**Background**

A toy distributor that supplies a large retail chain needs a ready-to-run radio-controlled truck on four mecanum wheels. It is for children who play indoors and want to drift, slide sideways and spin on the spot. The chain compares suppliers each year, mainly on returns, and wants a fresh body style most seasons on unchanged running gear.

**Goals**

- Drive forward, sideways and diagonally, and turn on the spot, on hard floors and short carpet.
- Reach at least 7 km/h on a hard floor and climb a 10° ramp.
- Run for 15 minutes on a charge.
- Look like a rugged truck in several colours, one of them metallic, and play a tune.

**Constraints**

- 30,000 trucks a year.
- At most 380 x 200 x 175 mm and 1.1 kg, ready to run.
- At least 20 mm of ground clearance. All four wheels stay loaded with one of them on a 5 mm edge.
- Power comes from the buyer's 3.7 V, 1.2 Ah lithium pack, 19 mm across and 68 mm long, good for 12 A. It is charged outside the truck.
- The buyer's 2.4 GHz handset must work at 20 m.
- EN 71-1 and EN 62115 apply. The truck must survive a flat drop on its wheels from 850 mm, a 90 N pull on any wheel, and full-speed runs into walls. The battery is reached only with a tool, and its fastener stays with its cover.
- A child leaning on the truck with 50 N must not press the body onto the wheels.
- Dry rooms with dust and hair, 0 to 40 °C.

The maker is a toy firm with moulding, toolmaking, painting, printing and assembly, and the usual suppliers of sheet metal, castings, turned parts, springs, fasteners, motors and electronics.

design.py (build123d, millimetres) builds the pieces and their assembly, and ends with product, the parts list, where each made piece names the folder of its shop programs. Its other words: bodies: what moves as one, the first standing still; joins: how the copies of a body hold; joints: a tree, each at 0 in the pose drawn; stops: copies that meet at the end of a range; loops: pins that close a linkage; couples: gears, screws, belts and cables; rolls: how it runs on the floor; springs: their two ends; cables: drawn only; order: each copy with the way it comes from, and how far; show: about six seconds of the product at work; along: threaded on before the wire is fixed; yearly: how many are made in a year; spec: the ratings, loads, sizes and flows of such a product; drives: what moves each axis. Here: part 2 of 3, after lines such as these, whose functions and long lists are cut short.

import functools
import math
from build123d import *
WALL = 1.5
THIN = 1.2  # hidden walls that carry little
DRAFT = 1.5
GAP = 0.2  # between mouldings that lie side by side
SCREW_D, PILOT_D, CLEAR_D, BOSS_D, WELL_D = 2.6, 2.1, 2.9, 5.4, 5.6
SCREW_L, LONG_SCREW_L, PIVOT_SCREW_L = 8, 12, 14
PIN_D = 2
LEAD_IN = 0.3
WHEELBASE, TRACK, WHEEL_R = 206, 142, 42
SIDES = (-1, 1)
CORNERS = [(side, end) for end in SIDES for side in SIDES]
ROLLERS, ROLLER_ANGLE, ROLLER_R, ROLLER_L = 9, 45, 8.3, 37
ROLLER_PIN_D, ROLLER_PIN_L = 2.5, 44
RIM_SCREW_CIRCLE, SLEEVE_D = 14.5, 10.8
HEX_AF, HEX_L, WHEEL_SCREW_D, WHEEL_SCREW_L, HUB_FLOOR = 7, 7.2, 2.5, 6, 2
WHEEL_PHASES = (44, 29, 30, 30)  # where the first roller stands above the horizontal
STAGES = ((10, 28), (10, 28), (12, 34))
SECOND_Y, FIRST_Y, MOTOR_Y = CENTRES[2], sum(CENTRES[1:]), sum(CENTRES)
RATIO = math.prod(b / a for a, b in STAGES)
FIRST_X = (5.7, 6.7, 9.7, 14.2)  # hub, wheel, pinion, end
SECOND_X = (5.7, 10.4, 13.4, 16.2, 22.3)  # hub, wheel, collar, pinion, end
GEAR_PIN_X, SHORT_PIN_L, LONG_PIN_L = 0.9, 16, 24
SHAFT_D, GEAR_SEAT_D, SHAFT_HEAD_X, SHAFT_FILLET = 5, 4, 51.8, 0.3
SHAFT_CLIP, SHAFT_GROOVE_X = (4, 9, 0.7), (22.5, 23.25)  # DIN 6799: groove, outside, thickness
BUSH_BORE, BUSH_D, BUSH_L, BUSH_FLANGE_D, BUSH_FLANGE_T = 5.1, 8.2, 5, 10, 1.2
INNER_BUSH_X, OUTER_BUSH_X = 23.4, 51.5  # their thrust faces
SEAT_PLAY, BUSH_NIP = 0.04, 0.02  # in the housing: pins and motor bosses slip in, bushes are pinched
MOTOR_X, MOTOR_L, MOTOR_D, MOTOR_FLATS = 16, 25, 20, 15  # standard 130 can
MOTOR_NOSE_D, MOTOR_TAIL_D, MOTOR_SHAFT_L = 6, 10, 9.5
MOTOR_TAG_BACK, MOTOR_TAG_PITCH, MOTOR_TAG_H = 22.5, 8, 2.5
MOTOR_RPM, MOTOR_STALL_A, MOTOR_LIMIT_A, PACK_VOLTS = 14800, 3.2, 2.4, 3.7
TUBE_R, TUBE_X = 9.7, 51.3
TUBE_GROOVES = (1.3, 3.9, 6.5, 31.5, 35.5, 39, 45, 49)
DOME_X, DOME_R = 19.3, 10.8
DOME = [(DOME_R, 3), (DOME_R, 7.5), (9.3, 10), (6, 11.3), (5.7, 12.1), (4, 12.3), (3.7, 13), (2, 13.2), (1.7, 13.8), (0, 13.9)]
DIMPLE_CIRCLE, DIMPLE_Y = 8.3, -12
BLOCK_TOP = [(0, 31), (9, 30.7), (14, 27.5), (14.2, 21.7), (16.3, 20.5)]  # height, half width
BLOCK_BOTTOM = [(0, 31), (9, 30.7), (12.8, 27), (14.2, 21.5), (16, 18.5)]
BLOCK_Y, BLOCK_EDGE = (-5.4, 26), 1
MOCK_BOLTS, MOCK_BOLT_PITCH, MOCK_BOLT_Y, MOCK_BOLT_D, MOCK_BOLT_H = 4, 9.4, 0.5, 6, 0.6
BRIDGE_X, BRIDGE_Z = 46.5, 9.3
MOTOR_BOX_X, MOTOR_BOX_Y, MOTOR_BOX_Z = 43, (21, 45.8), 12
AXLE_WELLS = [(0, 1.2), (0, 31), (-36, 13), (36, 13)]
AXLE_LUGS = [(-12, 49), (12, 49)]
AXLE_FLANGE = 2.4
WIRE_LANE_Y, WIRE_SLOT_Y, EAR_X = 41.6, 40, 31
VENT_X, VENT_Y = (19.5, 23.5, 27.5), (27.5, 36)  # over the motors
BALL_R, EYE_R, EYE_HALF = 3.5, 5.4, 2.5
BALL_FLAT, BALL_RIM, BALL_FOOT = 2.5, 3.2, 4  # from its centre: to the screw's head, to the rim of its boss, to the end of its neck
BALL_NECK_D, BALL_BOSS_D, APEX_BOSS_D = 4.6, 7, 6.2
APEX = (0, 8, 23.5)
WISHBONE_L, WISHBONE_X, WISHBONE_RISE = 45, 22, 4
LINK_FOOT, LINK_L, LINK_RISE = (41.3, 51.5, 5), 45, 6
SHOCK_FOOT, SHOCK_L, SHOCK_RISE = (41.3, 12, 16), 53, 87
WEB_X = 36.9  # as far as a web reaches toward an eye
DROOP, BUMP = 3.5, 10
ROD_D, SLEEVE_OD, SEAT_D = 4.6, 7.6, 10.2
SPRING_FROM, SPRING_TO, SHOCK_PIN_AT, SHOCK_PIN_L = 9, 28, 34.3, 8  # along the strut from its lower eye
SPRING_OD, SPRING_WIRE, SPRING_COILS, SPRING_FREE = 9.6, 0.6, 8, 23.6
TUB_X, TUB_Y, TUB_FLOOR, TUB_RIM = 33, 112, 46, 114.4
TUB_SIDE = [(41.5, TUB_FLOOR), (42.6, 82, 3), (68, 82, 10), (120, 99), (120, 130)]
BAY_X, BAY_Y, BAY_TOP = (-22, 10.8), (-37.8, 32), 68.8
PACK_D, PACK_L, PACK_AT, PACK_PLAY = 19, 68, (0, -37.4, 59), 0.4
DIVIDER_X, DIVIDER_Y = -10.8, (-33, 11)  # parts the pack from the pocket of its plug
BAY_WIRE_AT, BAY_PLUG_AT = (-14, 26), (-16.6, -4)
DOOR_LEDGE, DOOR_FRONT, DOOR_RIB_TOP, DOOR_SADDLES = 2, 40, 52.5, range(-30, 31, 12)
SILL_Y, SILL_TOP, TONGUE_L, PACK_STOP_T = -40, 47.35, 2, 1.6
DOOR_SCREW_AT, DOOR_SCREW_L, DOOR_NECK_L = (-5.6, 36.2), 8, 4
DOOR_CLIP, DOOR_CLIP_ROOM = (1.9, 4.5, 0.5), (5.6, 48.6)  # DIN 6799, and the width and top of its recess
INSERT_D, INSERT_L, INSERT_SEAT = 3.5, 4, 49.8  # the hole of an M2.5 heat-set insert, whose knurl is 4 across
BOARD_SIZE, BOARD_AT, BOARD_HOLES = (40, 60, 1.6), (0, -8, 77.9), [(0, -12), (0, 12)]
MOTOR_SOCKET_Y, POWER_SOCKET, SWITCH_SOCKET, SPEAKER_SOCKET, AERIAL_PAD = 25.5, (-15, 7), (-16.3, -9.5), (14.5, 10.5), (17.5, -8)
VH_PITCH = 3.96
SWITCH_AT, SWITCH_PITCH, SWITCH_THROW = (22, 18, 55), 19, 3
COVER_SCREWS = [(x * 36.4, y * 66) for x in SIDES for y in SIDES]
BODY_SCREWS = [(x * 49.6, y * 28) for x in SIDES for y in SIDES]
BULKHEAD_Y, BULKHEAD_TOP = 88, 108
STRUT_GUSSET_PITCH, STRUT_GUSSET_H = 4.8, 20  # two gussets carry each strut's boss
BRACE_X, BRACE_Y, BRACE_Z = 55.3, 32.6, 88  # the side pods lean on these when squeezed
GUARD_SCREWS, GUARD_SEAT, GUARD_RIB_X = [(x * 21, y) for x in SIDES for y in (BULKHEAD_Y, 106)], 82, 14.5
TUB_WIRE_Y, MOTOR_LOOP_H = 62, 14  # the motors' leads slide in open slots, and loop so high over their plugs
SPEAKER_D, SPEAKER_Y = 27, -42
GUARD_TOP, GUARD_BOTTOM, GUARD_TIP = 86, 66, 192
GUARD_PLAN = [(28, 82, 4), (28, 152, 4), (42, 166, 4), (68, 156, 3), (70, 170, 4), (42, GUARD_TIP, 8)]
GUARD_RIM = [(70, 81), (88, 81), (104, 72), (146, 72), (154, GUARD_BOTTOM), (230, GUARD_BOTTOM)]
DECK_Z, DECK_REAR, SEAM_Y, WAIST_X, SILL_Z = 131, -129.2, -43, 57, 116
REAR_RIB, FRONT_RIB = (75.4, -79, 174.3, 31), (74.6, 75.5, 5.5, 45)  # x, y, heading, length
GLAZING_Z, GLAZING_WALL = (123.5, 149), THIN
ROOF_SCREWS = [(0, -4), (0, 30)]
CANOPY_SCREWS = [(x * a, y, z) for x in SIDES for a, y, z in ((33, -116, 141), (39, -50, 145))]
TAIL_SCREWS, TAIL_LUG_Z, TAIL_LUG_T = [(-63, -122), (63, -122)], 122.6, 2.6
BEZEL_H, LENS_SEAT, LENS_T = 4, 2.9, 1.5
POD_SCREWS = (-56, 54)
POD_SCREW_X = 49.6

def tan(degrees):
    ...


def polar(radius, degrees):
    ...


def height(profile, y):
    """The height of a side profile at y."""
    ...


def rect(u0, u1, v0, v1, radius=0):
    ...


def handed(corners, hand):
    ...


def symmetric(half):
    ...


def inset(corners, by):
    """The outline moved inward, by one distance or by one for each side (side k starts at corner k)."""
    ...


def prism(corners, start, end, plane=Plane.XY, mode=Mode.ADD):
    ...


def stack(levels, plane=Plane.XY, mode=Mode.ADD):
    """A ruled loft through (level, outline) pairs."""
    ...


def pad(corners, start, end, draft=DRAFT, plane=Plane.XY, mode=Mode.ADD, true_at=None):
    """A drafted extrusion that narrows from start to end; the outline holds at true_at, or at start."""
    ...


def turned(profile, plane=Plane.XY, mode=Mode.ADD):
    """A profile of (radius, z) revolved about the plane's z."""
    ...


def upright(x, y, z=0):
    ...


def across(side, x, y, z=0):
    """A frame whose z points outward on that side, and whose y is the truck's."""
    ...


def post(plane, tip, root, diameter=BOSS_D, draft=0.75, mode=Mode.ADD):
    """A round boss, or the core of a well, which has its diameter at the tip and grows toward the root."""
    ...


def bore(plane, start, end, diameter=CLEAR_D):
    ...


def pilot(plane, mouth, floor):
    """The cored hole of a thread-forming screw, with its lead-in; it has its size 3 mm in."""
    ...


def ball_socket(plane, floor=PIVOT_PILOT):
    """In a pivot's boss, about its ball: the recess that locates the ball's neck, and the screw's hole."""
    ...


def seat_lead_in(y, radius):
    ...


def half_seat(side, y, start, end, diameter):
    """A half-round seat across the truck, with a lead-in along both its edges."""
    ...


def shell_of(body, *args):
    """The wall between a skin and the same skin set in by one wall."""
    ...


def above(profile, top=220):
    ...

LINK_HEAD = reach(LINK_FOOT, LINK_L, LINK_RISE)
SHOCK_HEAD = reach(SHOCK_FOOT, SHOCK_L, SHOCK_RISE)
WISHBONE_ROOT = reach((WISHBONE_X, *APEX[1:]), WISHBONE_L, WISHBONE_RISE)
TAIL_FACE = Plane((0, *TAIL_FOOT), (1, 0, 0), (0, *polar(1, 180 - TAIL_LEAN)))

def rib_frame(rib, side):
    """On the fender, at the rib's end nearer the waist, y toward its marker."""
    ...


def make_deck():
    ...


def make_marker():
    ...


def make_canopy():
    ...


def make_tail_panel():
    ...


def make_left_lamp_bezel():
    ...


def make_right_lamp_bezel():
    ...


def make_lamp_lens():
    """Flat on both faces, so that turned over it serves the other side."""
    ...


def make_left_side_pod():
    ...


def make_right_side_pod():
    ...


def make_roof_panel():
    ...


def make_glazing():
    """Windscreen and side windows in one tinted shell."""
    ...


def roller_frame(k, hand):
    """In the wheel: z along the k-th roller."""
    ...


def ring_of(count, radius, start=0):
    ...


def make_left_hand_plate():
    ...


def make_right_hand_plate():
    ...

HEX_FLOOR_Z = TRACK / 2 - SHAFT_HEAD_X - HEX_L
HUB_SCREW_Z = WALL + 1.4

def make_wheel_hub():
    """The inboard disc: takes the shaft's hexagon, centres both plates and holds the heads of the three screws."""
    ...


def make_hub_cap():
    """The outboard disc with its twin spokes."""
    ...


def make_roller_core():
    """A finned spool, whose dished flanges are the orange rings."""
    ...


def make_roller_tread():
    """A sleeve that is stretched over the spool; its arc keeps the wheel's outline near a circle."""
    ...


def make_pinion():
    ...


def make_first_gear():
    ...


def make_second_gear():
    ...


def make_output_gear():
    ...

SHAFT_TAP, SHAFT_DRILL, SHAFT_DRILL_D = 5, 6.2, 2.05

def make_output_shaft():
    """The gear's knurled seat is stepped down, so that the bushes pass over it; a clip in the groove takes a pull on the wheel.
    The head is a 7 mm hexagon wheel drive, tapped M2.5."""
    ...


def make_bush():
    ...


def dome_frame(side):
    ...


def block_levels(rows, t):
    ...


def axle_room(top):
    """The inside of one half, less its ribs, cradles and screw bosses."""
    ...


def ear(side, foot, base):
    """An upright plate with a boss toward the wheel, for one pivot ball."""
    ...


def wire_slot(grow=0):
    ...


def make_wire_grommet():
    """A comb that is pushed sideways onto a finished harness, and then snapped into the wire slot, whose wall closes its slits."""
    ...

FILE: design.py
def axle_half(top):
    """Built with its open face on z = 0; the bottom half is turned over to fit."""
    with BuildPart() as block:
        stack(block_levels(BLOCK_TOP if top else BLOCK_BOTTOM, 0))
        fillet(block.faces().sort_by(Axis.Z)[-1].edges(), BLOCK_EDGE)
    with BuildPart() as half:
        grooves = [c for x in TUBE_GROOVES for c in ((TUBE_R, x - 0.8), (TUBE_R - 0.6, x), (TUBE_R, x + 0.8))]
        flank = grooves + [(TUBE_R, TUBE_X - 0.4), (TUBE_R - 0.5, TUBE_X - 0.1), (0, TUBE_X + 0.1)]
        turned(flank + [(r, -x) for r, x in flank[::-1]], across(1, 0, 0))
        add(block.part)
        pad(rect(-BRIDGE_X, BRIDGE_X, 0.5, MOTOR_BOX_Y[0] + 1.4, 1.5), 0, BRIDGE_Z)
        box = rect(-MOTOR_BOX_X, MOTOR_BOX_X, *MOTOR_BOX_Y, 2)
        stack([(0, box), (MOTOR_BOX_Z - 0.8, inset(box, 0.2)), (MOTOR_BOX_Z, inset(box, 1))])
        for side in SIDES:
            turned([(0, DOME[0][1]), *DOME], dome_frame(side))
            dimples = [(side * DOME_X + x, DIMPLE_Y, z) for x, z in ring_of(8, DIMPLE_CIRCLE)[:5]]
            with Locations(dimples[1:4]):
                Sphere(2, rotation=(90, 0, 0), mode=Mode.SUBTRACT)
            with Locations(dimples[0::4]):  # those on the seam run out along the draw
                Cylinder(2, 12, mode=Mode.SUBTRACT)
        split(bisect_by=Plane.XY)
        for x, y in AXLE_LUGS:
            lug_top = SCREW_L if top else AXLE_FLANGE
            pad([(x - 3, y - 4), (x + 3, y - 4), (x + 3, y + 3, 2.8), (x - 3, y + 3, 2.8)], 0, lug_top)
        if top:
            post(upright(*APEX[:2]), APEX[2] - BALL_RIM, BLOCK_TOP[-1][0] - 1, APEX_BOSS_D, 12)
            r = MOCK_BOLT_D / 2
            for k in range(MOCK_BOLTS):
                turned([(r - 1.5, -0.3), (r + 0.1, -0.3), (r - 0.2, MOCK_BOLT_H), (r - 1.2, MOCK_BOLT_H)],
                       upright(MOCK_BOLT_PITCH * (k - (MOCK_BOLTS - 1) / 2), MOCK_BOLT_Y, BLOCK_TOP[-1][0]))
            for side in SIDES:  # webs carry both bosses out to their balls
                _, y, z = SHOCK_FOOT
                pad(handed(rect(EAR_X - 1, WEB_X, y - 0.9, y + 0.9), side), BRIDGE_Z - 0.5, z - 1.6, 1)
                _, y, z = LINK_FOOT
                pad(handed(rect(EAR_X - 1, WEB_X, MOTOR_BOX_Y[1] - 1, MOTOR_BOX_Y[1] + 1.3), side), 0, z + 2.8)
                prism(handed(rect(EAR_X - 1, WEB_X - 0.3, MOTOR_BOX_Y[1], y - 1.6), side), z - 0.9, z + 0.9)
                ear(side, SHOCK_FOOT, BRIDGE_Z - 1)
                ear(side, LINK_FOOT, 0)
        add(axle_room(top), mode=Mode.SUBTRACT)
        for side in SIDES:
            flange_x = OUTER_BUSH_X - BUSH_FLANGE_T
            half_seat(side, 0, INNER_BUSH_X, TUBE_X + 1, BUSH_D - BUSH_NIP)
            half_seat(side, 0, flange_x, TUBE_X + 1, BUSH_FLANGE_D + 0.3)
            half_seat(side, FIRST_Y, GEAR_PIN_X + 0.5, GEAR_PIN_X + SHORT_PIN_L + 0.3, PIN_D + SEAT_PLAY)
            half_seat(side, SECOND_Y, GEAR_PIN_X + 0.5, GEAR_PIN_X + LONG_PIN_L + 0.3, PIN_D + SEAT_PLAY)
            half_seat(side, MOTOR_Y, FIRST_X[-1], MOTOR_X + 1, MOTOR_NOSE_D + SEAT_PLAY)
            half_seat(side, MOTOR_Y, MOTOR_X + MOTOR_L, MOTOR_BOX_X + 1, MOTOR_TAIL_D + SEAT_PLAY)
            prism(seat_lead_in(MOTOR_Y, MOTOR_FLATS / 2 + 0.25), side * 31, side * 34.4, Plane.YZ, Mode.SUBTRACT)
            extrude(can_sketch(across(side, 31, MOTOR_Y), 0.1), 3.4, dir=(side, 0, 0), mode=Mode.SUBTRACT)
        for x, y in AXLE_WELLS[2:]:  # two spigots set the halves to each other
            if top:
                turned([(0, -0.9), (2.2, -0.9), (2.5, -0.6), (2.5, 0), (0, 0)], upright(x, y))
            else:
                bore(upright(x, y), -1, 1.1, 5.2)
        for x, y in AXLE_WELLS + AXLE_LUGS:
            if top:
                pilot(upright(x, y), -0.9 * ((x, y) in AXLE_WELLS[2:]), {0: 9.6}.get(x, 6.8))
            else:
                bore(upright(x, y), -1, AXLE_FLANGE + 1)
                post(upright(x, y), AXLE_FLANGE, 18, WELL_D, mode=Mode.SUBTRACT)
        if top:
            ball_socket(upright(*APEX))
            prism(wire_slot(), -3, 1, upright(0, WIRE_SLOT_Y, MOTOR_BOX_Z), Mode.SUBTRACT)
            for x in VENT_X:
                for side in SIDES:
                    prism(handed(rect(x - 0.9, x + 0.9, *VENT_Y, 0.8), side), MOTOR_BOX_Z - WALL - 0.2, MOTOR_BOX_Z + 1, mode=Mode.SUBTRACT)
    return half.part


def make_axle_top():
    return axle_half(True)


def make_axle_bottom():
    return axle_half(False)


# ---------------------------------------------------------------- suspension

def eye(plane):
    turned([(0, -EYE_HALF), (EYE_R - 0.2, -EYE_HALF, 0.5), (EYE_R, 0), (EYE_R - 0.2, EYE_HALF, 0.5), (0, EYE_HALF)], plane)


def ball_seat(plane):
    """A shallow spherical seat, which the ball snaps into through a lead-in cone."""
    r, lip = BALL_R + 0.06, 1.2
    mouth = math.sqrt(r * r - lip * lip)
    with BuildSketch(Plane(plane.origin, plane.x_dir, -plane.y_dir)) as seat:
        with BuildLine():
            Polyline((mouth, lip), (BALL_R + 0.6, EYE_HALF + 0.3), (0, EYE_HALF + 0.3), (0, -EYE_HALF - 0.3), (BALL_R + 0.6, -EYE_HALF - 0.3),
                     (mouth, -lip))
            ThreePointArc((mouth, -lip), (r, 0), (mouth, lip))
        make_face()
    revolve(seat.sketch, Axis(plane.origin, plane.z_dir), mode=Mode.SUBTRACT)


def bar(start, end, width=5):
    """A shank of I section between two eyes."""
    way = Vector(*end) - Vector(*start)
    plane = Plane(start, way, (0, 0, 1))
    for up in SIDES:
        pad(rect(0, way.length, -width / 2, width / 2), 0, up * 2.3, 4, plane)
        pad(rect(EYE_R + 2, way.length - EYE_R - 2, -width / 2 + 1.3, width / 2 - 1.3, 0.8), up * 2.6, up * 0.7, 5, plane, Mode.SUBTRACT)


def make_pivot_ball():
    """Its neck stands in the recess of a boss. The eye snaps on over the screw's head."""
    neck = BALL_NECK_D / 2
    shoulder, flat = math.sqrt(BALL_R ** 2 - neck ** 2), math.sqrt(BALL_R ** 2 - BALL_FLAT ** 2)
    with BuildPart() as ball:
        with BuildSketch(Plane.XZ):
            with BuildLine():
                Polyline((flat, BALL_FLAT), (0, BALL_FLAT), (0, -BALL_FOOT), (neck - 0.2, -BALL_FOOT), (neck, -BALL_FOOT + 0.2), (neck, -shoulder))
                ThreePointArc((neck, -shoulder), (BALL_R, 0), (flat, BALL_FLAT))
            make_face()
        revolve(axis=Axis.Z)
        with Locations((0, 0, BALL_FLAT)):
            CounterSinkHole(SCREW_D / 2 + 0.05, SCREW_D / 2 + 0.05 + LEAD_IN, counter_sink_angle=90)
    return ball.part


def make_link():
    with BuildPart() as link:
        bar((0, 0, 0), (LINK_L, 0, 0))
        for x in (0, LINK_L):
            eye(upright(x, 0))
            ball_seat(upright(x, 0))
    return link.part


def make_wishbone():
    apex, roots = (0, 0, 0), [(side * WISHBONE_X, WISHBONE_L, 0) for side in SIDES]
    with BuildPart() as wishbone:
        for ends in ((apex, roots[0]), (apex, roots[1]), roots):
            bar(*ends)
        for centre, turn in zip((apex, *roots), (0, 45, -45)):
            eye(upright(*centre))
            ball_seat(upright(*centre))
            with Locations(Pos(centre) * Rot(0, 0, turn)):  # two flutes part the lips, so that they give
                Box(2 * BALL_R + 0.3, 1.8, 6, mode=Mode.SUBTRACT)
    return wishbone.part


def make_shock_rod():
    """The strut's orange lower half: eye, spring seat and plunger."""
    top = SHOCK_PIN_AT + 2.4
    with BuildPart() as rod:
        eye(across(1, 0, 0))
        spigot = SPRING_OD / 2 - SPRING_WIRE - 0.2
        turned([(0, 4), (2.1, 4), (2.4, SPRING_FROM - 2), (SEAT_D / 2, SPRING_FROM - 1.3), (SEAT_D / 2, SPRING_FROM - 0.02), (spigot, SPRING_FROM),
                (spigot, SPRING_FROM + 0.7), (ROD_D / 2, SPRING_FROM + 0.9), (ROD_D / 2, top - 0.4), (ROD_D / 2 - 0.4, top), (0, top)])
        ball_seat(across(1, 0, 0))
        bore(across(1, 0, 0, SHOCK_PIN_AT), -4, 4, PIN_D - 0.03)
    return rod.part


SLEEVE_MOUTH, SLEEVE_FLOOR = SPRING_TO - 7.5, SHOCK_PIN_AT + 2.4 + BUMP + 0.4


def make_shock_body():
    """The strut's sleeve; the ends of its slot stop the cross pin."""
    r = SLEEVE_OD / 2
    with BuildPart() as body:
        eye(across(1, 0, 0, SHOCK_L))
        turned([(0, SLEEVE_MOUTH + 0.05), (r - 0.3, SLEEVE_MOUTH), (r, SLEEVE_MOUTH + 0.5), (r, SPRING_TO - 0.02), (SEAT_D / 2, SPRING_TO + 0.05),
                (SEAT_D / 2, SPRING_TO + 1.3),
                (r, SPRING_TO + 1.6), (r, SLEEVE_FLOOR + 0.3), (2.2, SLEEVE_FLOOR + 1.6), (0, SLEEVE_FLOOR + 1.9)])
        ball_seat(across(1, 0, 0, SHOCK_L))
        hole = ROD_D / 2 + 0.1
        turned([(0, SLEEVE_MOUTH - 1), (hole + 0.3, SLEEVE_MOUTH - 1), (hole + 0.3, SLEEVE_MOUTH), (hole, SLEEVE_MOUTH + 0.4), (hole, SLEEVE_FLOOR),
                (0, SLEEVE_FLOOR)], mode=Mode.SUBTRACT)
        slot = rect(-PIN_D / 2 - 0.15, PIN_D / 2 + 0.15, SHOCK_PIN_AT - DROOP - PIN_D / 2, SHOCK_PIN_AT + BUMP + PIN_D / 2, 0.9)
        prism(slot, -r - 0.5, r + 0.5, Plane.YZ, Mode.SUBTRACT)
    return body.part


def make_shock_spring():
    """The room that the coil takes as fitted."""
    with BuildPart() as spring:
        turned(rect(SPRING_OD / 2 - SPRING_WIRE, SPRING_OD / 2, 0, SPRING_TO - SPRING_FROM))
    return spring.part


# ---------------------------------------------------------------- chassis

def on_chassis(point, side, end):
    """A point of the suspension on that side (x) and at that end (y) of the truck."""
    return side * point[0], end * (WHEELBASE / 2 - point[1]), WHEEL_R + point[2]


TUB_PLAN = rect(-TUB_X, TUB_X, -TUB_Y, TUB_Y, 6)
DOOR_PLAN = rect(BAY_X[0] - DOOR_LEDGE, BAY_X[1] + DOOR_LEDGE, BAY_Y[0], DOOR_FRONT)
# The well behind the bay, open at its top, whose floor is the sill for the door's tongues
SILL_WELL = [(SILL_TOP, rect(BAY_X[0] - 0.05, BAY_X[1] + 0.05, SILL_Y, BAY_Y[0] + 0.2)),
             (BAY_TOP + 3, rect(BAY_X[0] - 0.3, BAY_X[1] + 0.3, SILL_Y - 0.3, BAY_Y[0] + 1.7))]


@functools.cache
def tub_body(t):
    """The tub's skin with the battery bay and its door's rebate sunk into the underside, set in by t."""
    with BuildPart() as tub:
        pad(inset(TUB_PLAN, t), TUB_RIM + t, TUB_FLOOR - 5, true_at=TUB_RIM)
        prism(inset(symmetric(TUB_SIDE), t), -40, 40, Plane.YZ, Mode.INTERSECT)
        for plan, front, top in ((rect(*BAY_X, *BAY_Y), t, BAY_TOP), (DOOR_PLAN, 3 * t, TUB_FLOOR + WALL)):
            pad(inset(plan, [-6 * t, -t, -front, -t]), TUB_FLOOR - 1, top + t, 0.75, mode=Mode.SUBTRACT, true_at=TUB_FLOOR)
    return tub.part


def tub_wall(z):
    """The middle of the tub's side wall at that height."""
    return TUB_X - (TUB_RIM - z) * tan(DRAFT) - WALL / 2


def gusset(side, y, top, bottom, top_x, bottom_x):
    """An upright web on the outside of the tub."""
    half = 0.5 + (top - bottom) * tan(0.6)
    stack([(top, handed(rect(tub_wall(top), top_x, y - half, y + half), side)),
           (bottom, handed(rect(tub_wall(bottom) - 0.3, bottom_x, y - 0.5, y + 0.5), side))])


def make_chassis_tub():
    floor, ceiling, shelf, ramp = TUB_FLOOR + WALL, BAY_TOP + WALL, TUB_SIDE[1][1], TUB_SIDE[2:4]
    with BuildPart() as tub:
        shell_of(tub_body)
        stack(SILL_WELL, mode=Mode.SUBTRACT)
        pad(rect(-PACK_STOP_T / 2, PACK_STOP_T / 2, SILL_Y - 0.8, BAY_Y[0] - 0.3), SILL_TOP - 0.3, PACK_AT[2] + 3, 0.75)  # stops the pack
        stop = PACK_AT[1] + PACK_L + PACK_PLAY  # and so does a rib at its other end, which runs out in a lead-in
        stack([(z, rect(-half, half, y, BAY_Y[1] + 0.6))
               for z, half, y in ((BAY_TOP + 0.5, 0.7, stop - 0.1), (PACK_AT[2] - 2, 0.5, stop + 0.1), (PACK_AT[2] - 5, 0.45, BAY_Y[1] + 0.1))])
        pad(rect(DIVIDER_X - 0.5, DIVIDER_X + 0.5, *DIVIDER_Y), BAY_TOP + 0.5, PACK_AT[2] - 0.5, 0.6, true_at=PACK_AT[2])
        for end in SIDES:  # a bulkhead ties the struts' bosses together, and a web the wishbone's posts
            y = end * BULKHEAD_Y
            pad(rect(-TUB_X + 1.2, TUB_X - 1.2, y - 0.5, y + 0.5), height(ramp, BULKHEAD_Y) + WALL / 2, BULKHEAD_TOP, 0.6, true_at=BULKHEAD_TOP)
            x, y, z = on_chassis(WISHBONE_ROOT, 1, end)
            pad(rect(-x, x, y - 0.7, y + 0.7), shelf + WALL / 2, z + BALL_RIM + 1.6, 1)
            for side in SIDES:
                pad(rect(side * x - 0.8, side * x + 0.8, *sorted((end * 41.7, y))), shelf + WALL / 2, z + BALL_RIM + 1.6, 1)
        for side in SIDES:
            _, y, z = on_chassis(LINK_HEAD, 1, 1)
            prism(handed(rect(tub_wall(z), WEB_X - 0.5, -y, y), side), z - 0.8, z + 0.8)
        for side, end in CORNERS:
            x, y, z = on_chassis(SHOCK_HEAD, 1, end)  # this boss is flat on top, flush with the rim
            for flank in SIDES:
                gusset(side, y + flank * STRUT_GUSSET_PITCH / 2, z - 1, z - STRUT_GUSSET_H, WEB_X + 1, tub_wall(z - STRUT_GUSSET_H) + 1.6)
            stack([(side * at, [(y - r, z - r, r - 0.1), (y + r, z - r, r - 0.1), (y + r, TUB_RIM), (y - r, TUB_RIM)])
                   for at, r in ((tub_wall(z), BALL_BOSS_D / 2 + 0.3), (x - BALL_RIM, BALL_BOSS_D / 2))], Plane.YZ)
            ball_socket(across(side, x, y, z), x - TUB_X + 4)
            x, y, z = on_chassis(LINK_HEAD, 1, end)
            post(across(side, x, y, z), -BALL_RIM, tub_wall(z) - x, BALL_BOSS_D, 6)
            ball_socket(across(side, x, y, z), x - TUB_X + 4)
            x, y, z = on_chassis(WISHBONE_ROOT, side, end)
            post(upright(x, y), z + BALL_RIM, shelf + WALL / 2, BALL_BOSS_D, DRAFT)
            ball_socket(Plane((x, y, z), z_dir=(0, 0, -1)))
        for x, y in GUARD_SCREWS:
            post(upright(x, y), GUARD_TOP, height(ramp, y) + WALL / 2)
            if y == BULKHEAD_Y:
                post(upright(x, y), GUARD_SEAT + LONG_SCREW_L + 2, height(ramp, y) + WALL / 2 - 1)
            pilot(upright(x, y), GUARD_TOP, GUARD_SEAT + LONG_SCREW_L + 0.7)
        for x, y in COVER_SCREWS:
            side = math.copysign(1, x)
            pad(handed([(TUB_X - 1.2, y - 2.9), (abs(x) + 2.9, y - 2.9, 2.7), (abs(x) + 2.9, y + 2.9, 2.7), (TUB_X - 1.2, y + 2.9)], side), TUB_RIM,
                TUB_RIM - 8.6, 1)
            pilot(upright(x, y), TUB_RIM, TUB_RIM - 7.4)
        for x, y in BODY_SCREWS:  # outriggers for the body, each on two gussets
            side = math.copysign(1, x)
            pad(handed([(TUB_X - 1, y - 6), (abs(x) + 4, y - 6, 2), (abs(x) + 4, y + 6, 2), (TUB_X - 1, y + 6)], side), TUB_RIM, TUB_RIM - WALL)
            gusset(side, math.copysign(2 * abs(y) - BRACE_Y, y), TUB_RIM - 1, TUB_RIM - 32, abs(x) + 2, tub_wall(TUB_RIM - 32) + 1)
            gusset(side, math.copysign(BRACE_Y, y), TUB_RIM - 1, BRACE_Z, BRACE_X, BRACE_X - 0.3)
            bore(upright(x, y), TUB_RIM - 3, TUB_RIM + 1)
        x, y = DOOR_SCREW_AT  # the insert goes in from inside, so that the screw draws it against a shoulder
        post(upright(x, y), INSERT_SEAT + INSERT_L, floor + 1, 7.4)
        pad(rect(x - 0.8, x + 0.8, y, TUB_SIDE[0][0] - WALL / 2), floor + 1, INSERT_SEAT + INSERT_L, 1)
        bore(upright(x, y), INSERT_SEAT, INSERT_SEAT + INSERT_L + 1, INSERT_D)
        bore(upright(x, y), TUB_FLOOR, INSERT_SEAT)
        post(upright(x, y), DOOR_CLIP_ROOM[1], TUB_FLOOR, DOOR_CLIP_ROOM[0], 3, Mode.SUBTRACT)
        for x, y in BOARD_HOLES:
            y += BOARD_AT[1]
            pad(rect(-BAY_X[1], BAY_X[1], y - 0.6, y + 0.6), ceiling - 0.5, BOARD_AT[2], 0.75)
            post(upright(x, y), BOARD_AT[2], ceiling - 0.5)
            pilot(upright(x, y), BOARD_AT[2], ceiling)
        for end in SIDES:
            post(upright(SWITCH_AT[0], SWITCH_AT[1] + end * SWITCH_PITCH / 2), SWITCH_AT[2], floor - 0.5)
            pilot(upright(SWITCH_AT[0], SWITCH_AT[1] + end * SWITCH_PITCH / 2), SWITCH_AT[2], floor - 0.5)
            prism(wire_slot(), -1, 3, upright(0, end * TUB_WIRE_Y, shelf), Mode.SUBTRACT)
        prism(rect(-2, 2, -2, 2 + SWITCH_THROW, 0.3), -1, 3, upright(SWITCH_AT[0], SWITCH_AT[1] - SWITCH_THROW / 2, TUB_FLOOR), Mode.SUBTRACT)
        prism(wire_slot(), -0.2, WALL + 1, upright(*BAY_WIRE_AT, BAY_TOP), Mode.SUBTRACT)
    return tub.part


def make_chassis_cover():
    top = TUB_RIM + THIN
    with BuildPart() as cover:
        pad(TUB_PLAN, TUB_RIM, top)
        pad(inset(TUB_PLAN, WALL + 0.3), TUB_RIM, TUB_RIM - 2, 5)
        pad(inset(TUB_PLAN, WALL + 1.7), TUB_RIM - 3, TUB_RIM, 2, mode=Mode.SUBTRACT, true_at=TUB_RIM)
        for x, y in COVER_SCREWS:
            pad(handed([(TUB_X - 1, y - 4), (abs(x) + 3.6, y - 4, 3), (abs(x) + 3.6, y + 4, 3), (TUB_X - 1, y + 4)], math.copysign(1, x)), TUB_RIM,
                top)
            bore(upright(x, y), TUB_RIM - 1, top + 1)
        r = SPEAKER_D / 2 + 0.1  # seat for a 27 mm speaker
        turned([(r, TUB_RIM), (r + 1.3, TUB_RIM), (r + 1.2, TUB_RIM - 3), (r + 0.2, TUB_RIM - 3)], upright(0, SPEAKER_Y))
        for y in range(-8, 9, 4):
            x = math.sqrt(11 ** 2 - y * y)
            prism(rect(-x, x, SPEAKER_Y + y - 1, SPEAKER_Y + y + 1, 0.9), TUB_RIM - 1, top + 1, mode=Mode.SUBTRACT)
    return cover.part


def make_battery_door():
    """Lies flush in its rebate, with its tongues over the sill and one captive screw at the other end, so that it fits one way only."""
    inner, (left, right), rear = TUB_FLOOR + WALL, (BAY_X[0] + 0.5, BAY_X[1] - 0.5), BAY_Y[0] + GAP
    with BuildPart() as door:
        pad(inset(DOOR_PLAN, GAP), inner, TUB_FLOOR, 8)
        for span in ((left, -PACK_STOP_T), (PACK_STOP_T, right)):
            pad(rect(*span, rear - TONGUE_L, rear + 1.8), inner, inner + WALL, 8)
        for x in (left, right - THIN):
            pad(rect(x, x + THIN, rear + 0.5, BAY_Y[1] - 1), inner, DOOR_RIB_TOP, 0.6, true_at=DOOR_RIB_TOP)
        for y in DOOR_SADDLES:  # under the pack and its plug
            pad(rect(left + 0.5, right - 0.5, y - THIN / 2, y + THIN / 2), inner, DOOR_RIB_TOP, 0.6, true_at=DOOR_RIB_TOP)
        bore(Plane((0, 0, PACK_AT[2]), (1, 0, 0), (0, 1, 0)), *BAY_Y, PACK_D + 0.1)
        bore(upright(*DOOR_SCREW_AT), TUB_FLOOR - 1, inner + 1, 2.7)
    return door.part


@functools.cache
def guard_body(t):
    with BuildPart() as guard:
        pad(inset(symmetric(GUARD_PLAN), t), GUARD_BOTTOM - 2 - t, GUARD_TOP - t, 4, true_at=GUARD_BOTTOM)
        pad(inset(rect(-30, 30, 177, 184.5, 2), t), GUARD_TOP - 4, 103 - t, 3)
        for side in SIDES:
            horn = [(GUARD_TOP - 5, rect(22, 36, 173, 190, 3)), (108 - t, rect(23.5, 33.5, 174.5, 185, 3))]
            stack([(z, handed(inset(corners, t), side)) for z, corners in horn])
    return guard.part


def make_front_guard():
    with BuildPart() as guard:
        shell_of(guard_body)
        for side in SIDES:
            x = side * GUARD_RIB_X
            pad(rect(x - 0.5, x + 0.5, 84, 172), GUARD_TOP - WALL / 2, GUARD_RIM[2][1] + 0.1, 0.6, true_at=GUARD_RIM[2][1])
        for x, y in GUARD_SCREWS:  # seats that bridge from rib to flange
            pad(handed(rect(GUARD_RIB_X, 26, y - 3.4, y + 3.4), math.copysign(1, x)), GUARD_TOP - WALL / 2, GUARD_SEAT, 2)
        prism(above(GUARD_RIM), -100, 100, Plane.YZ, Mode.INTERSECT)
        for x, y in GUARD_SCREWS:
            bore(upright(x, y), GUARD_SEAT - 1, GUARD_TOP + 1)
    return guard.part


def make_receiver_board():
    width, length, thickness = BOARD_SIZE
    with BuildPart() as board:
        with BuildSketch():
            RectangleRounded(width, length, 2)
            with Locations(BOARD_HOLES):
                Circle(CLEAR_D / 2, mode=Mode.SUBTRACT)
            with Locations(POWER_SOCKET), GridLocations(VH_PITCH, 0, 2, 1):
                Circle(0.85, mode=Mode.SUBTRACT)
        extrude(amount=thickness)
    return board.part


# ---------------------------------------------------------------- bought parts

def can_sketch(plane, play=0):
    """The section of a 130 motor's can."""
    flat = MOTOR_FLATS / 2 + play
    with BuildSketch(plane) as can:
        Circle(MOTOR_D / 2 + play)
        Polygon((-11, -flat), (0, -flat - play * 1.5), (11, -flat), (11, flat), (0, flat + play * 1.5), (-11, flat), align=None, mode=Mode.INTERSECT)
    return can.sketch


def make_motor():
    with BuildPart() as motor:
        extrude(can_sketch(Plane.XY), -MOTOR_L)
        post(Plane.XY, 1.6, 0, MOTOR_NOSE_D, 0)
        post(Plane.XY, -MOTOR_L - 2, -MOTOR_L, MOTOR_TAIL_D, 0)
        with Locations([(side * MOTOR_TAG_PITCH / 2, MOTOR_FLATS / 2, -MOTOR_TAG_BACK) for side in SIDES]):
            Box(0.4, 2 * MOTOR_TAG_H, 2)
        bore(Plane.XY, -MOTOR_L + 2, -1, 13.2)
        bore(Plane.XY, -MOTOR_L - 1, 2, PIN_D + 0.06)
    return motor.part


def make_motor_rotor():
    with BuildPart() as rotor:
        turned([(0, -MOTOR_L - 0.8), (1, -MOTOR_L - 0.8), (1, -22.8), (2.2, -22.8), (2.2, -17), (5, -16), (5, -14), (6.3, -14), (6.3, -5), (5, -5),
                (5, -3),
                (1.8, -2.4), (1.8, -1.2), (1, -1.2), (1, MOTOR_SHAFT_L - 0.2), (0.8, MOTOR_SHAFT_L), (0, MOTOR_SHAFT_L)])
    return rotor.part


def make_capacitor():
    """A ceramic disc whose legs reach the motor's tags."""
    with BuildPart() as capacitor:
        Cylinder(2.2, 2, rotation=(90, 0, 0))
        Cylinder(0.3, MOTOR_TAG_PITCH - 0.4, rotation=(0, 90, 0))
    return capacitor.part


def tapping_screw(length):
    r = SCREW_D / 2
    with BuildPart() as screw:
        turned([(0, -length), (0.25, -length), (r, -length + 2.1), (r, 0), (2.45, 0), (2.45, 1.25), (1.65, 2.15), (0, 2.15)])
        cross_recess(2.15)
    return screw.part


def cross_recess(top):
    for u, v in ((1.3, 0.3), (0.3, 1.3)):
        stack([(top - 1.2, rect(-0.3, 0.3, -0.3, 0.3)), (top + 0.1, rect(-u, u, -v, v))], mode=Mode.SUBTRACT)


def machine_screw(length, waist=0):
    """An M2.5 pan head; a captive one is waisted under its head."""
    r = WHEEL_SCREW_D / 2
    shank = [(r, -waist), (DOOR_CLIP[0] / 2, -waist), (DOOR_CLIP[0] / 2, 0)] if waist else [(r, 0)]
    with BuildPart() as screw:
        turned([(0, -length), (r - 0.3, -length), (r, -length + 0.3), *shank, (2.5, 0), (2.5, 0.95), (1.45, 2.1), (0, 2.1)])
        cross_recess(2.1)
    return screw.part


def e_clip(groove, outside, thickness):
    """Open toward x."""
    with BuildPart() as clip:
        with BuildSketch():
            Circle(outside / 2)
            Circle(groove / 2, mode=Mode.SUBTRACT)
            Rectangle(outside, 0.8 * groove, align=(Align.MIN, Align.CENTER), mode=Mode.SUBTRACT)
        extrude(amount=thickness)
    return clip.part


def dowel(length, diameter=PIN_D):
    with BuildPart() as pin:
        Cylinder(diameter / 2, length, align=(Align.CENTER, Align.CENTER, Align.MIN))
        chamfer(pin.edges().filter_by(GeomType.CIRCLE), 0.2)
    return pin.part


def make_battery():
    with BuildPart() as pack:
        Cylinder(PACK_D / 2, PACK_L, align=(Align.CENTER, Align.CENTER, Align.MIN))
        fillet(pack.edges().filter_by(GeomType.CIRCLE), 1)
    return pack.part


def socket(width, depth, tall):
    """A shrouded header; a rib in its mouth keys the plug."""
    with BuildPart() as header:
        prism(rect(-width / 2, width / 2, -depth / 2, depth / 2), 0, tall)
        prism(plug_outline(width, depth), 2, tall, mode=Mode.SUBTRACT)
    return header.part


def plug_outline(width, depth):
    u, v = width / 2 - 0.7, depth / 2 - 0.7
    return [(-u, -v), (u, -v), (u, v), (0.5, v), (0.5, v - 0.6), (-0.5, v - 0.6), (-0.5, v), (-u, v)]


def plug(width, depth, tall, grip):
    with BuildPart() as housing:
        prism(inset(plug_outline(width, depth), -0.015), 2, tall)
        prism(rect(-width / 2, width / 2, -depth / 2 + 0.7, depth / 2 - 0.7), tall, tall + grip)
    return housing.part


PLUG_GRIP = 2.5
XH4, VH2, PH2, PH3 = (12.4, 5.8, 7), (7.9, 7, 9), (5.9, 4.5, 6), (7.9, 4.5, 6)  # JST housings: width, depth, height
PACK_PLUG, PACK_GRIP = (8, 6, 16), 10  # the pack's plug and its socket, both on wires


def make_insert():
    with BuildPart() as insert:
        Cylinder(INSERT_D / 2, INSERT_L, align=(Align.CENTER, Align.CENTER, Align.MAX))
        Hole(WHEEL_SCREW_D / 2)
    return insert.part


def make_switch():
    with BuildPart() as switch:
        prism(rect(-3.7, 3.7, -12.5, 12.5, 2), 0, 0.8)
        prism(rect(-3.3, 3.3, -6.4, 6.4), 0.8, 7)
        with Locations([(0, y, 8.5) for y in (-4.7, 0, 4.7)]):
            Box(2, 0.6, 3)
        prism(rect(-2.6, 2.6, -3.6 - SWITCH_THROW / 2, 3.6 + SWITCH_THROW / 2), 0.8, 3.4, mode=Mode.SUBTRACT)
        prism(rect(-1.6, 1.6, -1.7 - SWITCH_THROW / 2, 1.7 + SWITCH_THROW / 2), -1, 1, mode=Mode.SUBTRACT)
        with Locations([(0, end * SWITCH_PITCH / 2, 0) for end in SIDES]):
            Hole(CLEAR_D / 2)
    return switch.part


def make_switch_slider():
    with BuildPart() as slider:
        prism(rect(-2.55, 2.55, -3.6, 3.6), 0.85, 3.35)
        prism(rect(-1.5, 1.5, -1.5, 1.5), -11, 0.85)
    return slider.part


def make_speaker():
    with BuildPart() as speaker:
        turned([(0, -0.8), (11.8, -0.8), (12, 0), (SPEAKER_D / 2, 0), (SPEAKER_D / 2, -2.2), (7.5, -3), (7.5, -5.5), (0, -5.5)])
        with Locations([(side * 2, 10.5, -3) for side in SIDES]):
            Box(2, 2.5, 1.6)
    return speaker.part


# ---------------------------------------------------------------- places
# Rear first, then front; within an axle the left side first as seen from its own end.

AXLES = [Rot(0, 0, turn) * Pos(0, -WHEELBASE / 2, WHEEL_R) for turn in (0, 180)]
DRIVES = [(axle, side) for axle in AXLES for side in SIDES]
FLIP = Rot(180, 0, 0)


def shafts(x, y):
    """On each of the four drives: z outward along a shaft of the train."""
    return [axle * across(side, x, y).location for axle, side in DRIVES]


WHEELS = [axle * Plane((side * TRACK / 2, 0, 0), (0, *polar(1, 180 - phase)), (side, 0, 0)).location for (axle, side),
          phase in zip(DRIVES, WHEEL_PHASES)]
ROLLER_PLACES = [wheel * roller_frame(k, side) for wheel, (_, side) in zip(WHEELS, DRIVES) for k in range(ROLLERS)]
STRUTS = [axle * Pos(side * SHOCK_FOOT[0], *SHOCK_FOOT[1:]) * Rot(SHOCK_RISE - 90, 0, 0) for axle, side in DRIVES]
LINKS = [axle * Plane((side * LINK_FOOT[0], *LINK_FOOT[1:]), (0, *polar(1, LINK_RISE)), (1, 0, 0)).location for axle, side in DRIVES]
# Pivot balls, z toward the screw's head: strut feet, link feet, apexes (on the axles); strut heads, link heads, wishbone roots (on the tub).
BALLS = ([axle * across(side, *point).location for point in (SHOCK_FOOT, LINK_FOOT) for axle, side in DRIVES] + [axle * Pos(APEX) for axle in AXLES]
         + [axle * across(side, *point).location for point in (SHOCK_HEAD, LINK_HEAD) for axle, side in DRIVES]
         + [axle * Pos(side * WISHBONE_ROOT[0], *WISHBONE_ROOT[1:]) * FLIP for axle, side in DRIVES])
BOARD_TOP = Pos(BOARD_AT) * Pos(0, 0, BOARD_SIZE[2])
MOTOR_PLUGS = [BOARD_TOP * Rot(0, 0, turn) * Pos(0, -MOTOR_SOCKET_Y) for turn in (0, 180)]
POWER_PLUG = BOARD_TOP * Pos(*POWER_SOCKET) * Rot(0, 0, 180) * Pos(0, -1.4)  # a VH housing stands off its pins
SWITCH_PLUG = BOARD_TOP * Pos(*SWITCH_SOCKET) * Rot(0, 0, 90)
SPEAKER_PLUG = BOARD_TOP * Pos(*SPEAKER_SOCKET)
BAY_PLUG = Pos(*BAY_PLUG_AT, DOOR_RIB_TOP + PACK_PLUG[1] / 2) * Rot(90, 0, 0)
GROMMETS = [axle * Pos(0, WIRE_SLOT_Y, MOTOR_BOX_Z) for axle in AXLES] + [Pos(*BAY_WIRE_AT, BAY_TOP + WALL)]
LAMPS = [TAIL_FACE.location * Pos(0, 0, LENS_SEAT - LENS_T / 2) * Rot(0, turn, 0) for turn in (180, 0)]

if __name__ == "__main__":
    screw, long_screw, pivot_screw = (tapping_screw(length) for length in (SCREW_L, LONG_SCREW_L, PIVOT_SCREW_L))
    wheel_screw, shaft_clip, grommet = machine_screw(WHEEL_SCREW_L), e_clip(*SHAFT_CLIP), make_wire_grommet()
    left_plate, right_plate, hub, cap = make_left_hand_plate(), make_right_hand_plate(), make_wheel_hub(), make_hub_cap()
    core, tread, roller_pin = make_roller_core(), make_roller_tread(), dowel(ROLLER_PIN_L, ROLLER_PIN_D)
    axle_top, axle_bottom, shaft, bush = make_axle_top(), make_axle_bottom(), make_output_shaft(), make_bush()
    motor, rotor, capacitor = make_motor(), make_motor_rotor(), make_capacitor()
    pinion, first_gear, second_gear, output_gear = make_pinion(), make_first_gear(), make_second_gear(), make_output_gear()
    short_pin, long_pin, shock_pin = dowel(SHORT_PIN_L), dowel(LONG_PIN_L), dowel(SHOCK_PIN_L)
    ball, link, wishbone = make_pivot_ball(), make_link(), make_wishbone()
    rod, sleeve, spring = make_shock_rod(), make_shock_body(), make_shock_spring()
    marker, lens, motor_socket, motor_plug = make_marker(), make_lamp_lens(), socket(*XH4), plug(*XH4, PLUG_GRIP)
    assembly = Compound(children=[
        Location() * make_chassis_tub(),  # Chassis tub-1
        Location() * make_chassis_cover(),  # Chassis cover-1
        Location() * make_battery_door(),  # Battery door-1
        Location() * make_front_guard(),  # Front guard-1
        Location() * make_deck(),  # Deck-1
        Location() * make_canopy(),  # Canopy-1
        Location() * make_tail_panel(),  # Tail panel-1
        Location() * make_left_side_pod(),  # Left side pod-1

        Location() * make_right_side_pod(),  # Right side pod-1
        Location() * make_roof_panel(),  # Roof panel-1
        Location() * make_glazing(),  # Glazing-1
        TAIL_FACE.location * make_left_lamp_bezel(),  # Left lamp bezel-1
        TAIL_FACE.location * make_right_lamp_bezel(),  # Right lamp bezel-1
        *[place * lens for place in LAMPS],  # Lamp lens
        *[rib_frame(REAR_RIB, side) * Pos(0, REAR_RIB[3] + 0.1, 0) * marker for side in SIDES],  # Red marker
        *[rib_frame(FRONT_RIB, side) * Pos(0, FRONT_RIB[3] + 0.1, 0) * marker for side in SIDES],  # Blue marker
        *[wheel * turn * left_plate for wheel in WHEELS[0::2] for turn in (Location(), FLIP)],  # Left-hand wheel plate
        *[wheel * turn * right_plate for wheel in WHEELS[1::2] for turn in (Location(), FLIP)],  # Right-hand wheel plate
        *[wheel * FLIP * hub for wheel in WHEELS],  # Wheel hub
        *[wheel * cap for wheel in WHEELS],  # Hub cap
        *[place * core for place in ROLLER_PLACES],  # Roller core
        *[place * tread for place in ROLLER_PLACES],  # Roller tread
        *[place * Pos(0, 0, -ROLLER_PIN_L / 2) * roller_pin for place in ROLLER_PLACES],  # Roller pin
        *[wheel * FLIP * Pos(x, y, HUB_SCREW_Z) * long_screw for wheel in WHEELS for x, y in ring_of(3, RIM_SCREW_CIRCLE)],  # Rim screw
        *[wheel * Pos(0, 0, HUB_FLOOR - HEX_FLOOR_Z) * wheel_screw for wheel in WHEELS],  # Wheel screw, nylon patch
        *[axle * axle_top for axle in AXLES],  # Axle top
        *[axle * Rot(0, 180, 0) * axle_bottom for axle in AXLES],  # Axle bottom
        *[axle * Pos(x, y, -AXLE_FLANGE) * FLIP * screw for axle in AXLES for x, y in AXLE_WELLS + AXLE_LUGS],  # Axle screw
        *[place * Rot(0, 180, 0) * motor for place in shafts(MOTOR_X, MOTOR_Y)],  # Motor
        *[place * Rot(0, 180, 0) * rotor for place in shafts(MOTOR_X, MOTOR_Y)],  # Motor rotor
        *[place * capacitor for place in shafts(MOTOR_X + MOTOR_TAG_BACK, MOTOR_Y + MOTOR_FLATS / 2 + 1.1)],  # Motor capacitor
        *[place * pinion for place in shafts(0, MOTOR_Y)],  # Pinion
        *[place * first_gear for place in shafts(0, FIRST_Y)],  # First gear
        *[place * second_gear for place in shafts(0, SECOND_Y)],  # Second gear
        *[place * output_gear for place in shafts(0, 0)],  # Output gear
        *[place * short_pin for place in shafts(GEAR_PIN_X, FIRST_Y)],  # First gear pin
        *[place * long_pin for place in shafts(GEAR_PIN_X, SECOND_Y)],  # Second gear pin
        *[wheel * Pos(0, 0, -TRACK / 2) * shaft for wheel in WHEELS],  # Output shaft
        *[place * shaft_clip for place in shafts(SHAFT_GROOVE_X[0] + 0.025, 0)],  # Shaft clip
        *[place * bush for place in shafts(INNER_BUSH_X, 0) + [p * FLIP for p in shafts(OUTER_BUSH_X, 0)]],  # Bush
        *[axle * Pos(APEX) * Rot(WISHBONE_RISE, 0, 0) * wishbone for axle in AXLES],  # Wishbone
        *[place * link for place in LINKS],  # Link
        *[place * rod for place in STRUTS],  # Shock rod
        *[place * sleeve for place in STRUTS],  # Shock body
        *[place * Pos(0, 0, SPRING_FROM) * spring for place in STRUTS],  # Shock spring
        *[place * across(1, -SHOCK_PIN_L / 2, 0, SHOCK_PIN_AT).location * shock_pin for place in STRUTS],  # Shock pin
        *[place * ball for place in BALLS],  # Pivot ball
        *[place * Pos(0, 0, BALL_FLAT) * pivot_screw for place in BALLS],  # Pivot screw
        Pos(BOARD_AT) * make_receiver_board(),  # Receiver board-1
        *[place * motor_socket for place in MOTOR_PLUGS],  # Motor socket
        *[place * motor_plug for place in MOTOR_PLUGS],  # Motor plug
        POWER_PLUG * socket(*VH2),  # Power socket-1
        POWER_PLUG * plug(*VH2, PLUG_GRIP),  # Power plug-1
        SWITCH_PLUG * socket(*PH3),  # Switch socket-1
        SWITCH_PLUG * plug(*PH3, PLUG_GRIP),  # Switch plug-1
        SPEAKER_PLUG * socket(*PH2),  # Speaker socket-1
        SPEAKER_PLUG * plug(*PH2, PLUG_GRIP),  # Speaker plug-1
        BAY_PLUG * socket(*PACK_PLUG),  # Battery socket-1
        BAY_PLUG * plug(*PACK_PLUG, PACK_GRIP),  # Battery plug-1
        Pos(PACK_AT) * Rot(-90, 0, 0) * make_battery(),  # Battery-1
        Pos(SWITCH_AT) * make_switch(),  # Power switch-1
        Pos(SWITCH_AT) * Pos(0, -SWITCH_THROW / 2, 0) * make_switch_slider(),  # Switch slider-1
        Pos(0, SPEAKER_Y, TUB_RIM) * make_speaker(),  # Speaker-1
        *[BOARD_TOP * Pos(*at) * screw for at in BOARD_HOLES],  # Board screw
        *[Pos(SWITCH_AT) * Pos(0, end * SWITCH_PITCH / 2, 0.8) * screw for end in SIDES],  # Switch screw
        *[Pos(*at, TUB_RIM + THIN) * screw for at in COVER_SCREWS],  # Cover screw
        Pos(*DOOR_SCREW_AT, INSERT_SEAT + INSERT_L) * make_insert(),  # Door insert-1
        Pos(*DOOR_SCREW_AT, TUB_FLOOR) * FLIP * machine_screw(DOOR_SCREW_L, DOOR_NECK_L),  # Door screw-1
        Pos(*DOOR_SCREW_AT, TUB_FLOOR + WALL + 0.05) * Rot(0, 0, -90) * e_clip(*DOOR_CLIP),  # Door clip-1
        *[place * grommet for place in GROMMETS],  # Wire grommet
        *[Pos(*at, GUARD_SEAT) * FLIP * long_screw for at in GUARD_SCREWS],  # Guard screw
        *[Pos(*at, TUB_RIM - WALL) * FLIP * screw for at in BODY_SCREWS],  # Body screw
        *[Pos(x, y, z - WALL) * FLIP * screw for x, y, z in CANOPY_SCREWS],  # Canopy screw
        *[Pos(*at, TAIL_LUG_Z - TAIL_LUG_T) * FLIP * screw for at in TAIL_SCREWS],  # Tail screw
        *[Pos(side * POD_SCREW_X, y, SILL_Z - WALL) * FLIP * screw for side in SIDES for y in POD_SCREWS],  # Pod screw
        *[Pos(*at, GLAZING_Z[1] - GLAZING_WALL) * FLIP * screw for at in ROOF_SCREWS],  # Roof screw
    ])


# ---------------------------------------------------------------- product

def made(material, finish):
    return {"material": material, "finish": finish}


def copies(name, *numbers):
    return [f"{name}-{n}" for n in numbers]


def point(place, *at):
    return [round(v, 3) for v in (place * Pos(*at or (0, 0, 0))).position]


def way(place, *along):
    return [round(v, 5) for v in (place * Pos(*along or (0, 0, 1))).position - place.position]


def joint(name, kind, on, moves, at, axis, **more):
    return {"name": name, "type": kind, "on": on, "moves": moves, "at": at, "axis": axis, **more}


ORANGE, BLACK, GREY, DARK = "#f58a07 plastic", "#1d1d1d plastic", "#9a9aa0 plastic", "#3a3a38 plastic"
MOTOR = f"brushed DC motor 130, {PACK_VOLTS} V, {MOTOR_RPM} rpm, {MOTOR_STALL_A} A at stall, knurled shaft"
WHEEL_SCREW = "Wheel screw, nylon patch"  # a liquid lock would craze the hub
SWITCH = "slide switch, 1 pole, 6 A, with ears"
ABS_COLOURS = {
    BLACK: ("Chassis tub", "Chassis cover", "Battery door", "Axle top", "Axle bottom", "Wheel hub", "Hub cap"),
    ORANGE: ("Canopy", "Left side pod", "Right side pod", "Roller core"),
    GREY: ("Left-hand wheel plate", "Right-hand wheel plate"),
    DARK: ("Left lamp bezel", "Right lamp bezel"),
    "#a8a8ae paint": ("Deck",), "#ecece6 plastic": ("Tail panel",), "#5c5c5e plastic": ("Roof panel",), "#25282c plastic": ("Glazing",),
}
MADE = {
    **{name: made("ABS", colour) for colour, names in ABS_COLOURS.items() for name in names},
    "Front guard": made("PP", BLACK), "Lamp lens": made("PC", "#b4b2a0 plastic"), "Roller tread": made("TPE", "#2a2a2a rubber"),
    "Wire grommet": made("TPE", "black rubber"),
    "Pinion": made("acetal (POM)", "white plastic"), "First gear": made("PA6", "#e8e2c8 plastic"),
    "Second gear": made("acetal (POM)", "white plastic"), "Output gear": made("PA6", "#e8e2c8 plastic"),
    "Output shaft": made("cold-heading steel 23MnB4, quenched and tempered", "nickel"), "Bush": made("sintered bronze", "bronze"),
    "Wishbone": made("PA6", BLACK), "Link": made("PA6", BLACK), "Pivot ball": made("acetal (POM)", BLACK),
    "Shock rod": made("PA6", "#e87410 plastic"), "Shock body": made("acetal (POM)", BLACK), "Shock spring": made("spring steel", "steel"),
    "Receiver board": made("FR4", "green"),
}
pieces = {name: {"folder": name.lower().replace(" ", "_").replace("-", "_"), **piece} for name, piece in MADE.items()}
pieces["Output shaft"]["threads"] = [{"male": False, "d": WHEEL_SCREW_D, "pitch": 0.45, "from": [0, 0, SHAFT_HEAD_X + HEX_L],
                                      "to": [0, 0, SHAFT_HEAD_X + HEX_L - SHAFT_TAP]}]
pieces.update({
    "Red marker": {"folder": "marker", **made("ABS", "#e8321a plastic")}, "Blue marker": {"folder": "marker", **made("ABS", "#5b9fd6 plastic")},
    **{f"{name} screw": {"bought": f"TAPPING {SCREW_D}x{SCREW_L}"}
       for name in ("Axle", "Board", "Switch", "Cover", "Body", "Canopy", "Tail", "Pod", "Roof")},
    **{f"{name} screw": {"bought": f"TAPPING {SCREW_D}x{LONG_SCREW_L}"} for name in ("Rim", "Guard")},
    "Pivot screw": {"bought": f"TAPPING {SCREW_D}x{PIVOT_SCREW_L}", "finish": "blackened steel"},
    WHEEL_SCREW: {"bought": f"ISO7045 M{WHEEL_SCREW_D}x{WHEEL_SCREW_L}"},
    "Door screw": {"bought": f"captive pan head screw M{WHEEL_SCREW_D} x {DOOR_SCREW_L}, waisted shank", "material": "steel", "finish": "zinc steel",
                   "grams": 0.4,
                   "threads": [{"male": True, "d": WHEEL_SCREW_D, "pitch": 0.45, "from": [0, 0, -DOOR_NECK_L], "to": [0, 0, -DOOR_SCREW_L]}]},
    "Door clip": {"bought": f"DIN6799 {DOOR_CLIP[0]}"}, "Shaft clip": {"bought": f"DIN6799 {SHAFT_CLIP[0]}"},
    "Door insert": {"bought": f"INSERT M{WHEEL_SCREW_D}x{INSERT_L}"},
    "Shock pin": {"bought": f"grooved pin ISO 8740 {PIN_D} x {SHOCK_PIN_L}", "material": "steel", "finish": "steel", "grams": 0.2},
    # A landing bends the rollers' pins, and they have to spring back straight.
    "Roller pin": {"bought": f"axle pin {ROLLER_PIN_D} x {ROLLER_PIN_L}, hard-drawn steel EN 10270-1 SH, zinc coated", "material": "spring steel",
                   "finish": "zinc steel", "grams": 1.7},
    **{name: {"bought": f"ISO2338 {PIN_D}x{length}"} for name, length in (("First gear pin", SHORT_PIN_L), ("Second gear pin", LONG_PIN_L))},
    "Motor": {"bought": MOTOR, "material": "steel", "finish": "zinc steel", "grams": 12},
    "Motor rotor": {"bought": MOTOR, "material": "steel", "finish": "copper", "grams": 6},
    "Motor capacitor": {"bought": "ceramic suppression capacitor 100 nF 50 V", "material": "ceramic", "finish": "#c8862c plastic", "grams": 0.2},
    "Battery": {"bought": "Li-ion battery pack 3.7 V 1.2 Ah, 10 C, 68 x 19, with protection circuit and thermistor",
                "finish": "#2d6fc0 plastic", "grams": 40},
    "Power switch": {"bought": SWITCH, "material": "steel", "finish": "zinc steel", "grams": 2},
    "Switch slider": {"bought": SWITCH, "material": "PA6", "finish": BLACK, "grams": 0.3},
    "Speaker": {"bought": "speaker 27 mm 16 ohm 0.5 W", "material": "steel", "finish": "zinc steel", "grams": 5},
    **{f"{name} {half}": {"bought": f"{kind} {half}, {rating}", "material": "PA6", "finish": "white plastic", "grams": 0.6}
       for half in ("socket", "plug")
       for name, kind, rating in (("Motor", "JST XH 4-pin", "3 A"), ("Power", "JST VH 2-pin", "10 A"), ("Speaker", "JST PH 2-pin", "2 A"),
                                  ("Switch", "JST PH 3-pin", "2 A"), ("Battery", "keyed 2-pin in-line battery", "10 A"))},
})

ENDS, HEAVE = ("rear", "front"), (-4.5, 13)
NAMES = ("rear left", "rear right", "front right", "front left")
PLATES = [copies(f"{hand}-hand wheel plate", n, n + 1) for n in (1, 3) for hand in ("Left", "Right")]  # outboard, inboard
bodies, joints, joins, loops, couples, drives, springs, stops = {"chassis": []}, [], [], [], [], [], [], []

for a, (end, axle) in enumerate(zip(ENDS, AXLES)):
    both = (2 * a + 1, 2 * a + 2)
    on_axle = [*both, *(n + 4 for n in both), 9 + a]
    bodies[f"{end} wishbone"] = [f"Wishbone-{a + 1}"]
    bodies[f"{end} axle"] = [f"Axle top-{a + 1}", f"Axle bottom-{a + 1}", f"Wire grommet-{a + 1}",
                             *copies("Axle screw", *range(6 * a + 1, 6 * a + 7)), *copies("Bush", *both, *(n + 4 for n in both)),
                             *(c for name in ("Motor", "Motor capacitor", "First gear pin", "Second gear pin") for c in copies(name, *both)),
                             *copies("Pivot ball", *on_axle), *copies("Pivot screw", *on_axle)]
    # The wishbone's hinge is its two root balls, and its stops are those of both struts
    # On the floor the axle stays, and the chassis sinks and leans over it
    joints += [joint(f"{end} heave", "hinge", "chassis", f"{end} wishbone", point(axle, 0, *WISHBONE_ROOT[1:]), way(axle, -1, 0, 0),
                     range=list(HEAVE), lifted=True),
               joint(f"{end} roll", "ball", f"{end} wishbone", f"{end} axle", point(axle, *APEX), way(axle, 0, 1, 0),
                     range={"tilt": [-3, 3], "lean": [-13, 13], "turn": [-8, 8]}, after={f"{end} heave": 4}, lifted=True)]
    stops += [{"joint": f"{end} heave", "at": at, "between": [f"Shock pin-{both[0]}", f"Shock body-{both[0]}"]} for at in HEAVE]

for k, (name, wheel, strut) in enumerate(zip(NAMES, WHEELS, STRUTS)):
    n, axle = k + 1, f"{ENDS[k // 2]} axle"
    rollers = range(ROLLERS * k + 1, ROLLERS * n + 1)
    bodies[f"{name} wheel"] = [*PLATES[k], *(f"{p}-{n}" for p in ("Wheel hub", "Hub cap", WHEEL_SCREW, "Output shaft", "Shaft clip", "Output gear")),
                               *copies("Rim screw", 3 * n - 2, 3 * n - 1, 3 * n), *copies("Roller pin", *rollers)]
    bodies[f"{name} second gear"], bodies[f"{name} first gear"] = [f"Second gear-{n}"], [f"First gear-{n}"]
    bodies[f"{name} rotor"] = [f"Motor rotor-{n}", f"Pinion-{n}"]
    train = [(f"{name} wheel", 0, TRACK / 2), (f"{name} second gear", SECOND_Y, SECOND_X[2]), (f"{name} first gear", FIRST_Y, FIRST_X[2]),
             (f"{name} rotor", MOTOR_Y, MOTOR_X)]
    joints += [joint(part, "hinge", axle, part, point(shafts(x, y)[k]), [-1, 0, 0]) for part, y, x in train]
    meshes = [("Second gear", "Output gear"), ("First gear", "Second gear"), ("Pinion", "First gear")]
    couples += [{"follows": fast[0], "drive": slow[0], "ratio": -large / small, "between": [f"{p}-{n}" for p in mesh]}
                for slow, fast, (small, large), mesh in zip(train, train[1:], STAGES[::-1], meshes)]
    drives.append({"joint": f"{name} wheel", "by": [f"Motor-{n}", f"Motor rotor-{n}"], "rated": 0.02, "peak": 0.07,
                   "speed": round(MOTOR_RPM * 6 / RATIO), "brake": False})
    # Both gears are pressed on knurls and the cross pin holds by its grooves, all drawn plain
    joins += [[f"Pinion-{n}", f"Motor rotor-{n}", "press"], [f"Output gear-{n}", f"Output shaft-{n}", "press"],
              [f"Motor capacitor-{n}", f"Motor-{n}", "solder"], [f"Shock pin-{n}", f"Shock rod-{n}", "press"]]
    for r in rollers:
        bodies[f"roller {r}"] = [f"Roller core-{r}", f"Roller tread-{r}"]
        joints.append(joint(f"roller {r}", "hinge", f"{name} wheel", f"roller {r}", point(ROLLER_PLACES[r - 1]), way(ROLLER_PLACES[r - 1])))
        joins.append([f"Roller tread-{r}", f"Roller core-{r}", "press"])
    arm, plunger, sleeve, sideways = f"{name} link", f"{name} shock rod", f"{name} shock body", way(strut, 1, 0, 0)
    bodies[arm], bodies[plunger], bodies[sleeve] = [f"Link-{n}"], [f"Shock rod-{n}", f"Shock pin-{n}"], [f"Shock body-{n}", f"Shock spring-{n}"]
    # The eyes are snapped on their balls and could swing further: the ranges are what the linkage uses
    joints += [joint(arm, "ball", "chassis", arm, point(LINKS[k], LINK_L, 0, 0), sideways,
                     range={"tilt": [-4, 4], "lean": [-4, 4], "turn": [-11.7, 4.3]}),
               joint(f"{name} strut", "ball", "chassis", sleeve, point(strut, 0, 0, SHOCK_L), sideways,
                     range={"tilt": [-2, 2], "lean": [-2, 2], "turn": [-0.8, 0.7]}),
               joint(f"{name} shock", "slide", sleeve, plunger, point(strut, 0, 0, SPRING_TO), way(strut), range=[-DROOP, BUMP])]
    loops += [{"type": "ball", "between": [body, axle], "at": point(foot), "axis": sideways} for body, foot in ((arm, LINKS[k]), (plunger, strut))]
    stops += [{"joint": f"{name} shock", "at": at, "between": [f"Shock pin-{n}", f"Shock body-{n}"]} for at in (-DROOP, BUMP)]
    springs.append({"copy": f"Shock spring-{n}", "from": [plunger, point(strut, 0, 0, SPRING_FROM)], "to": [sleeve, point(strut, 0, 0, SPRING_TO)]})

bodies["switch slider"] = ["Switch slider-1"]
joints.append(joint("power", "slide", "chassis", "switch slider", list(SWITCH_AT), [0, 1, 0], range=[0, SWITCH_THROW]))
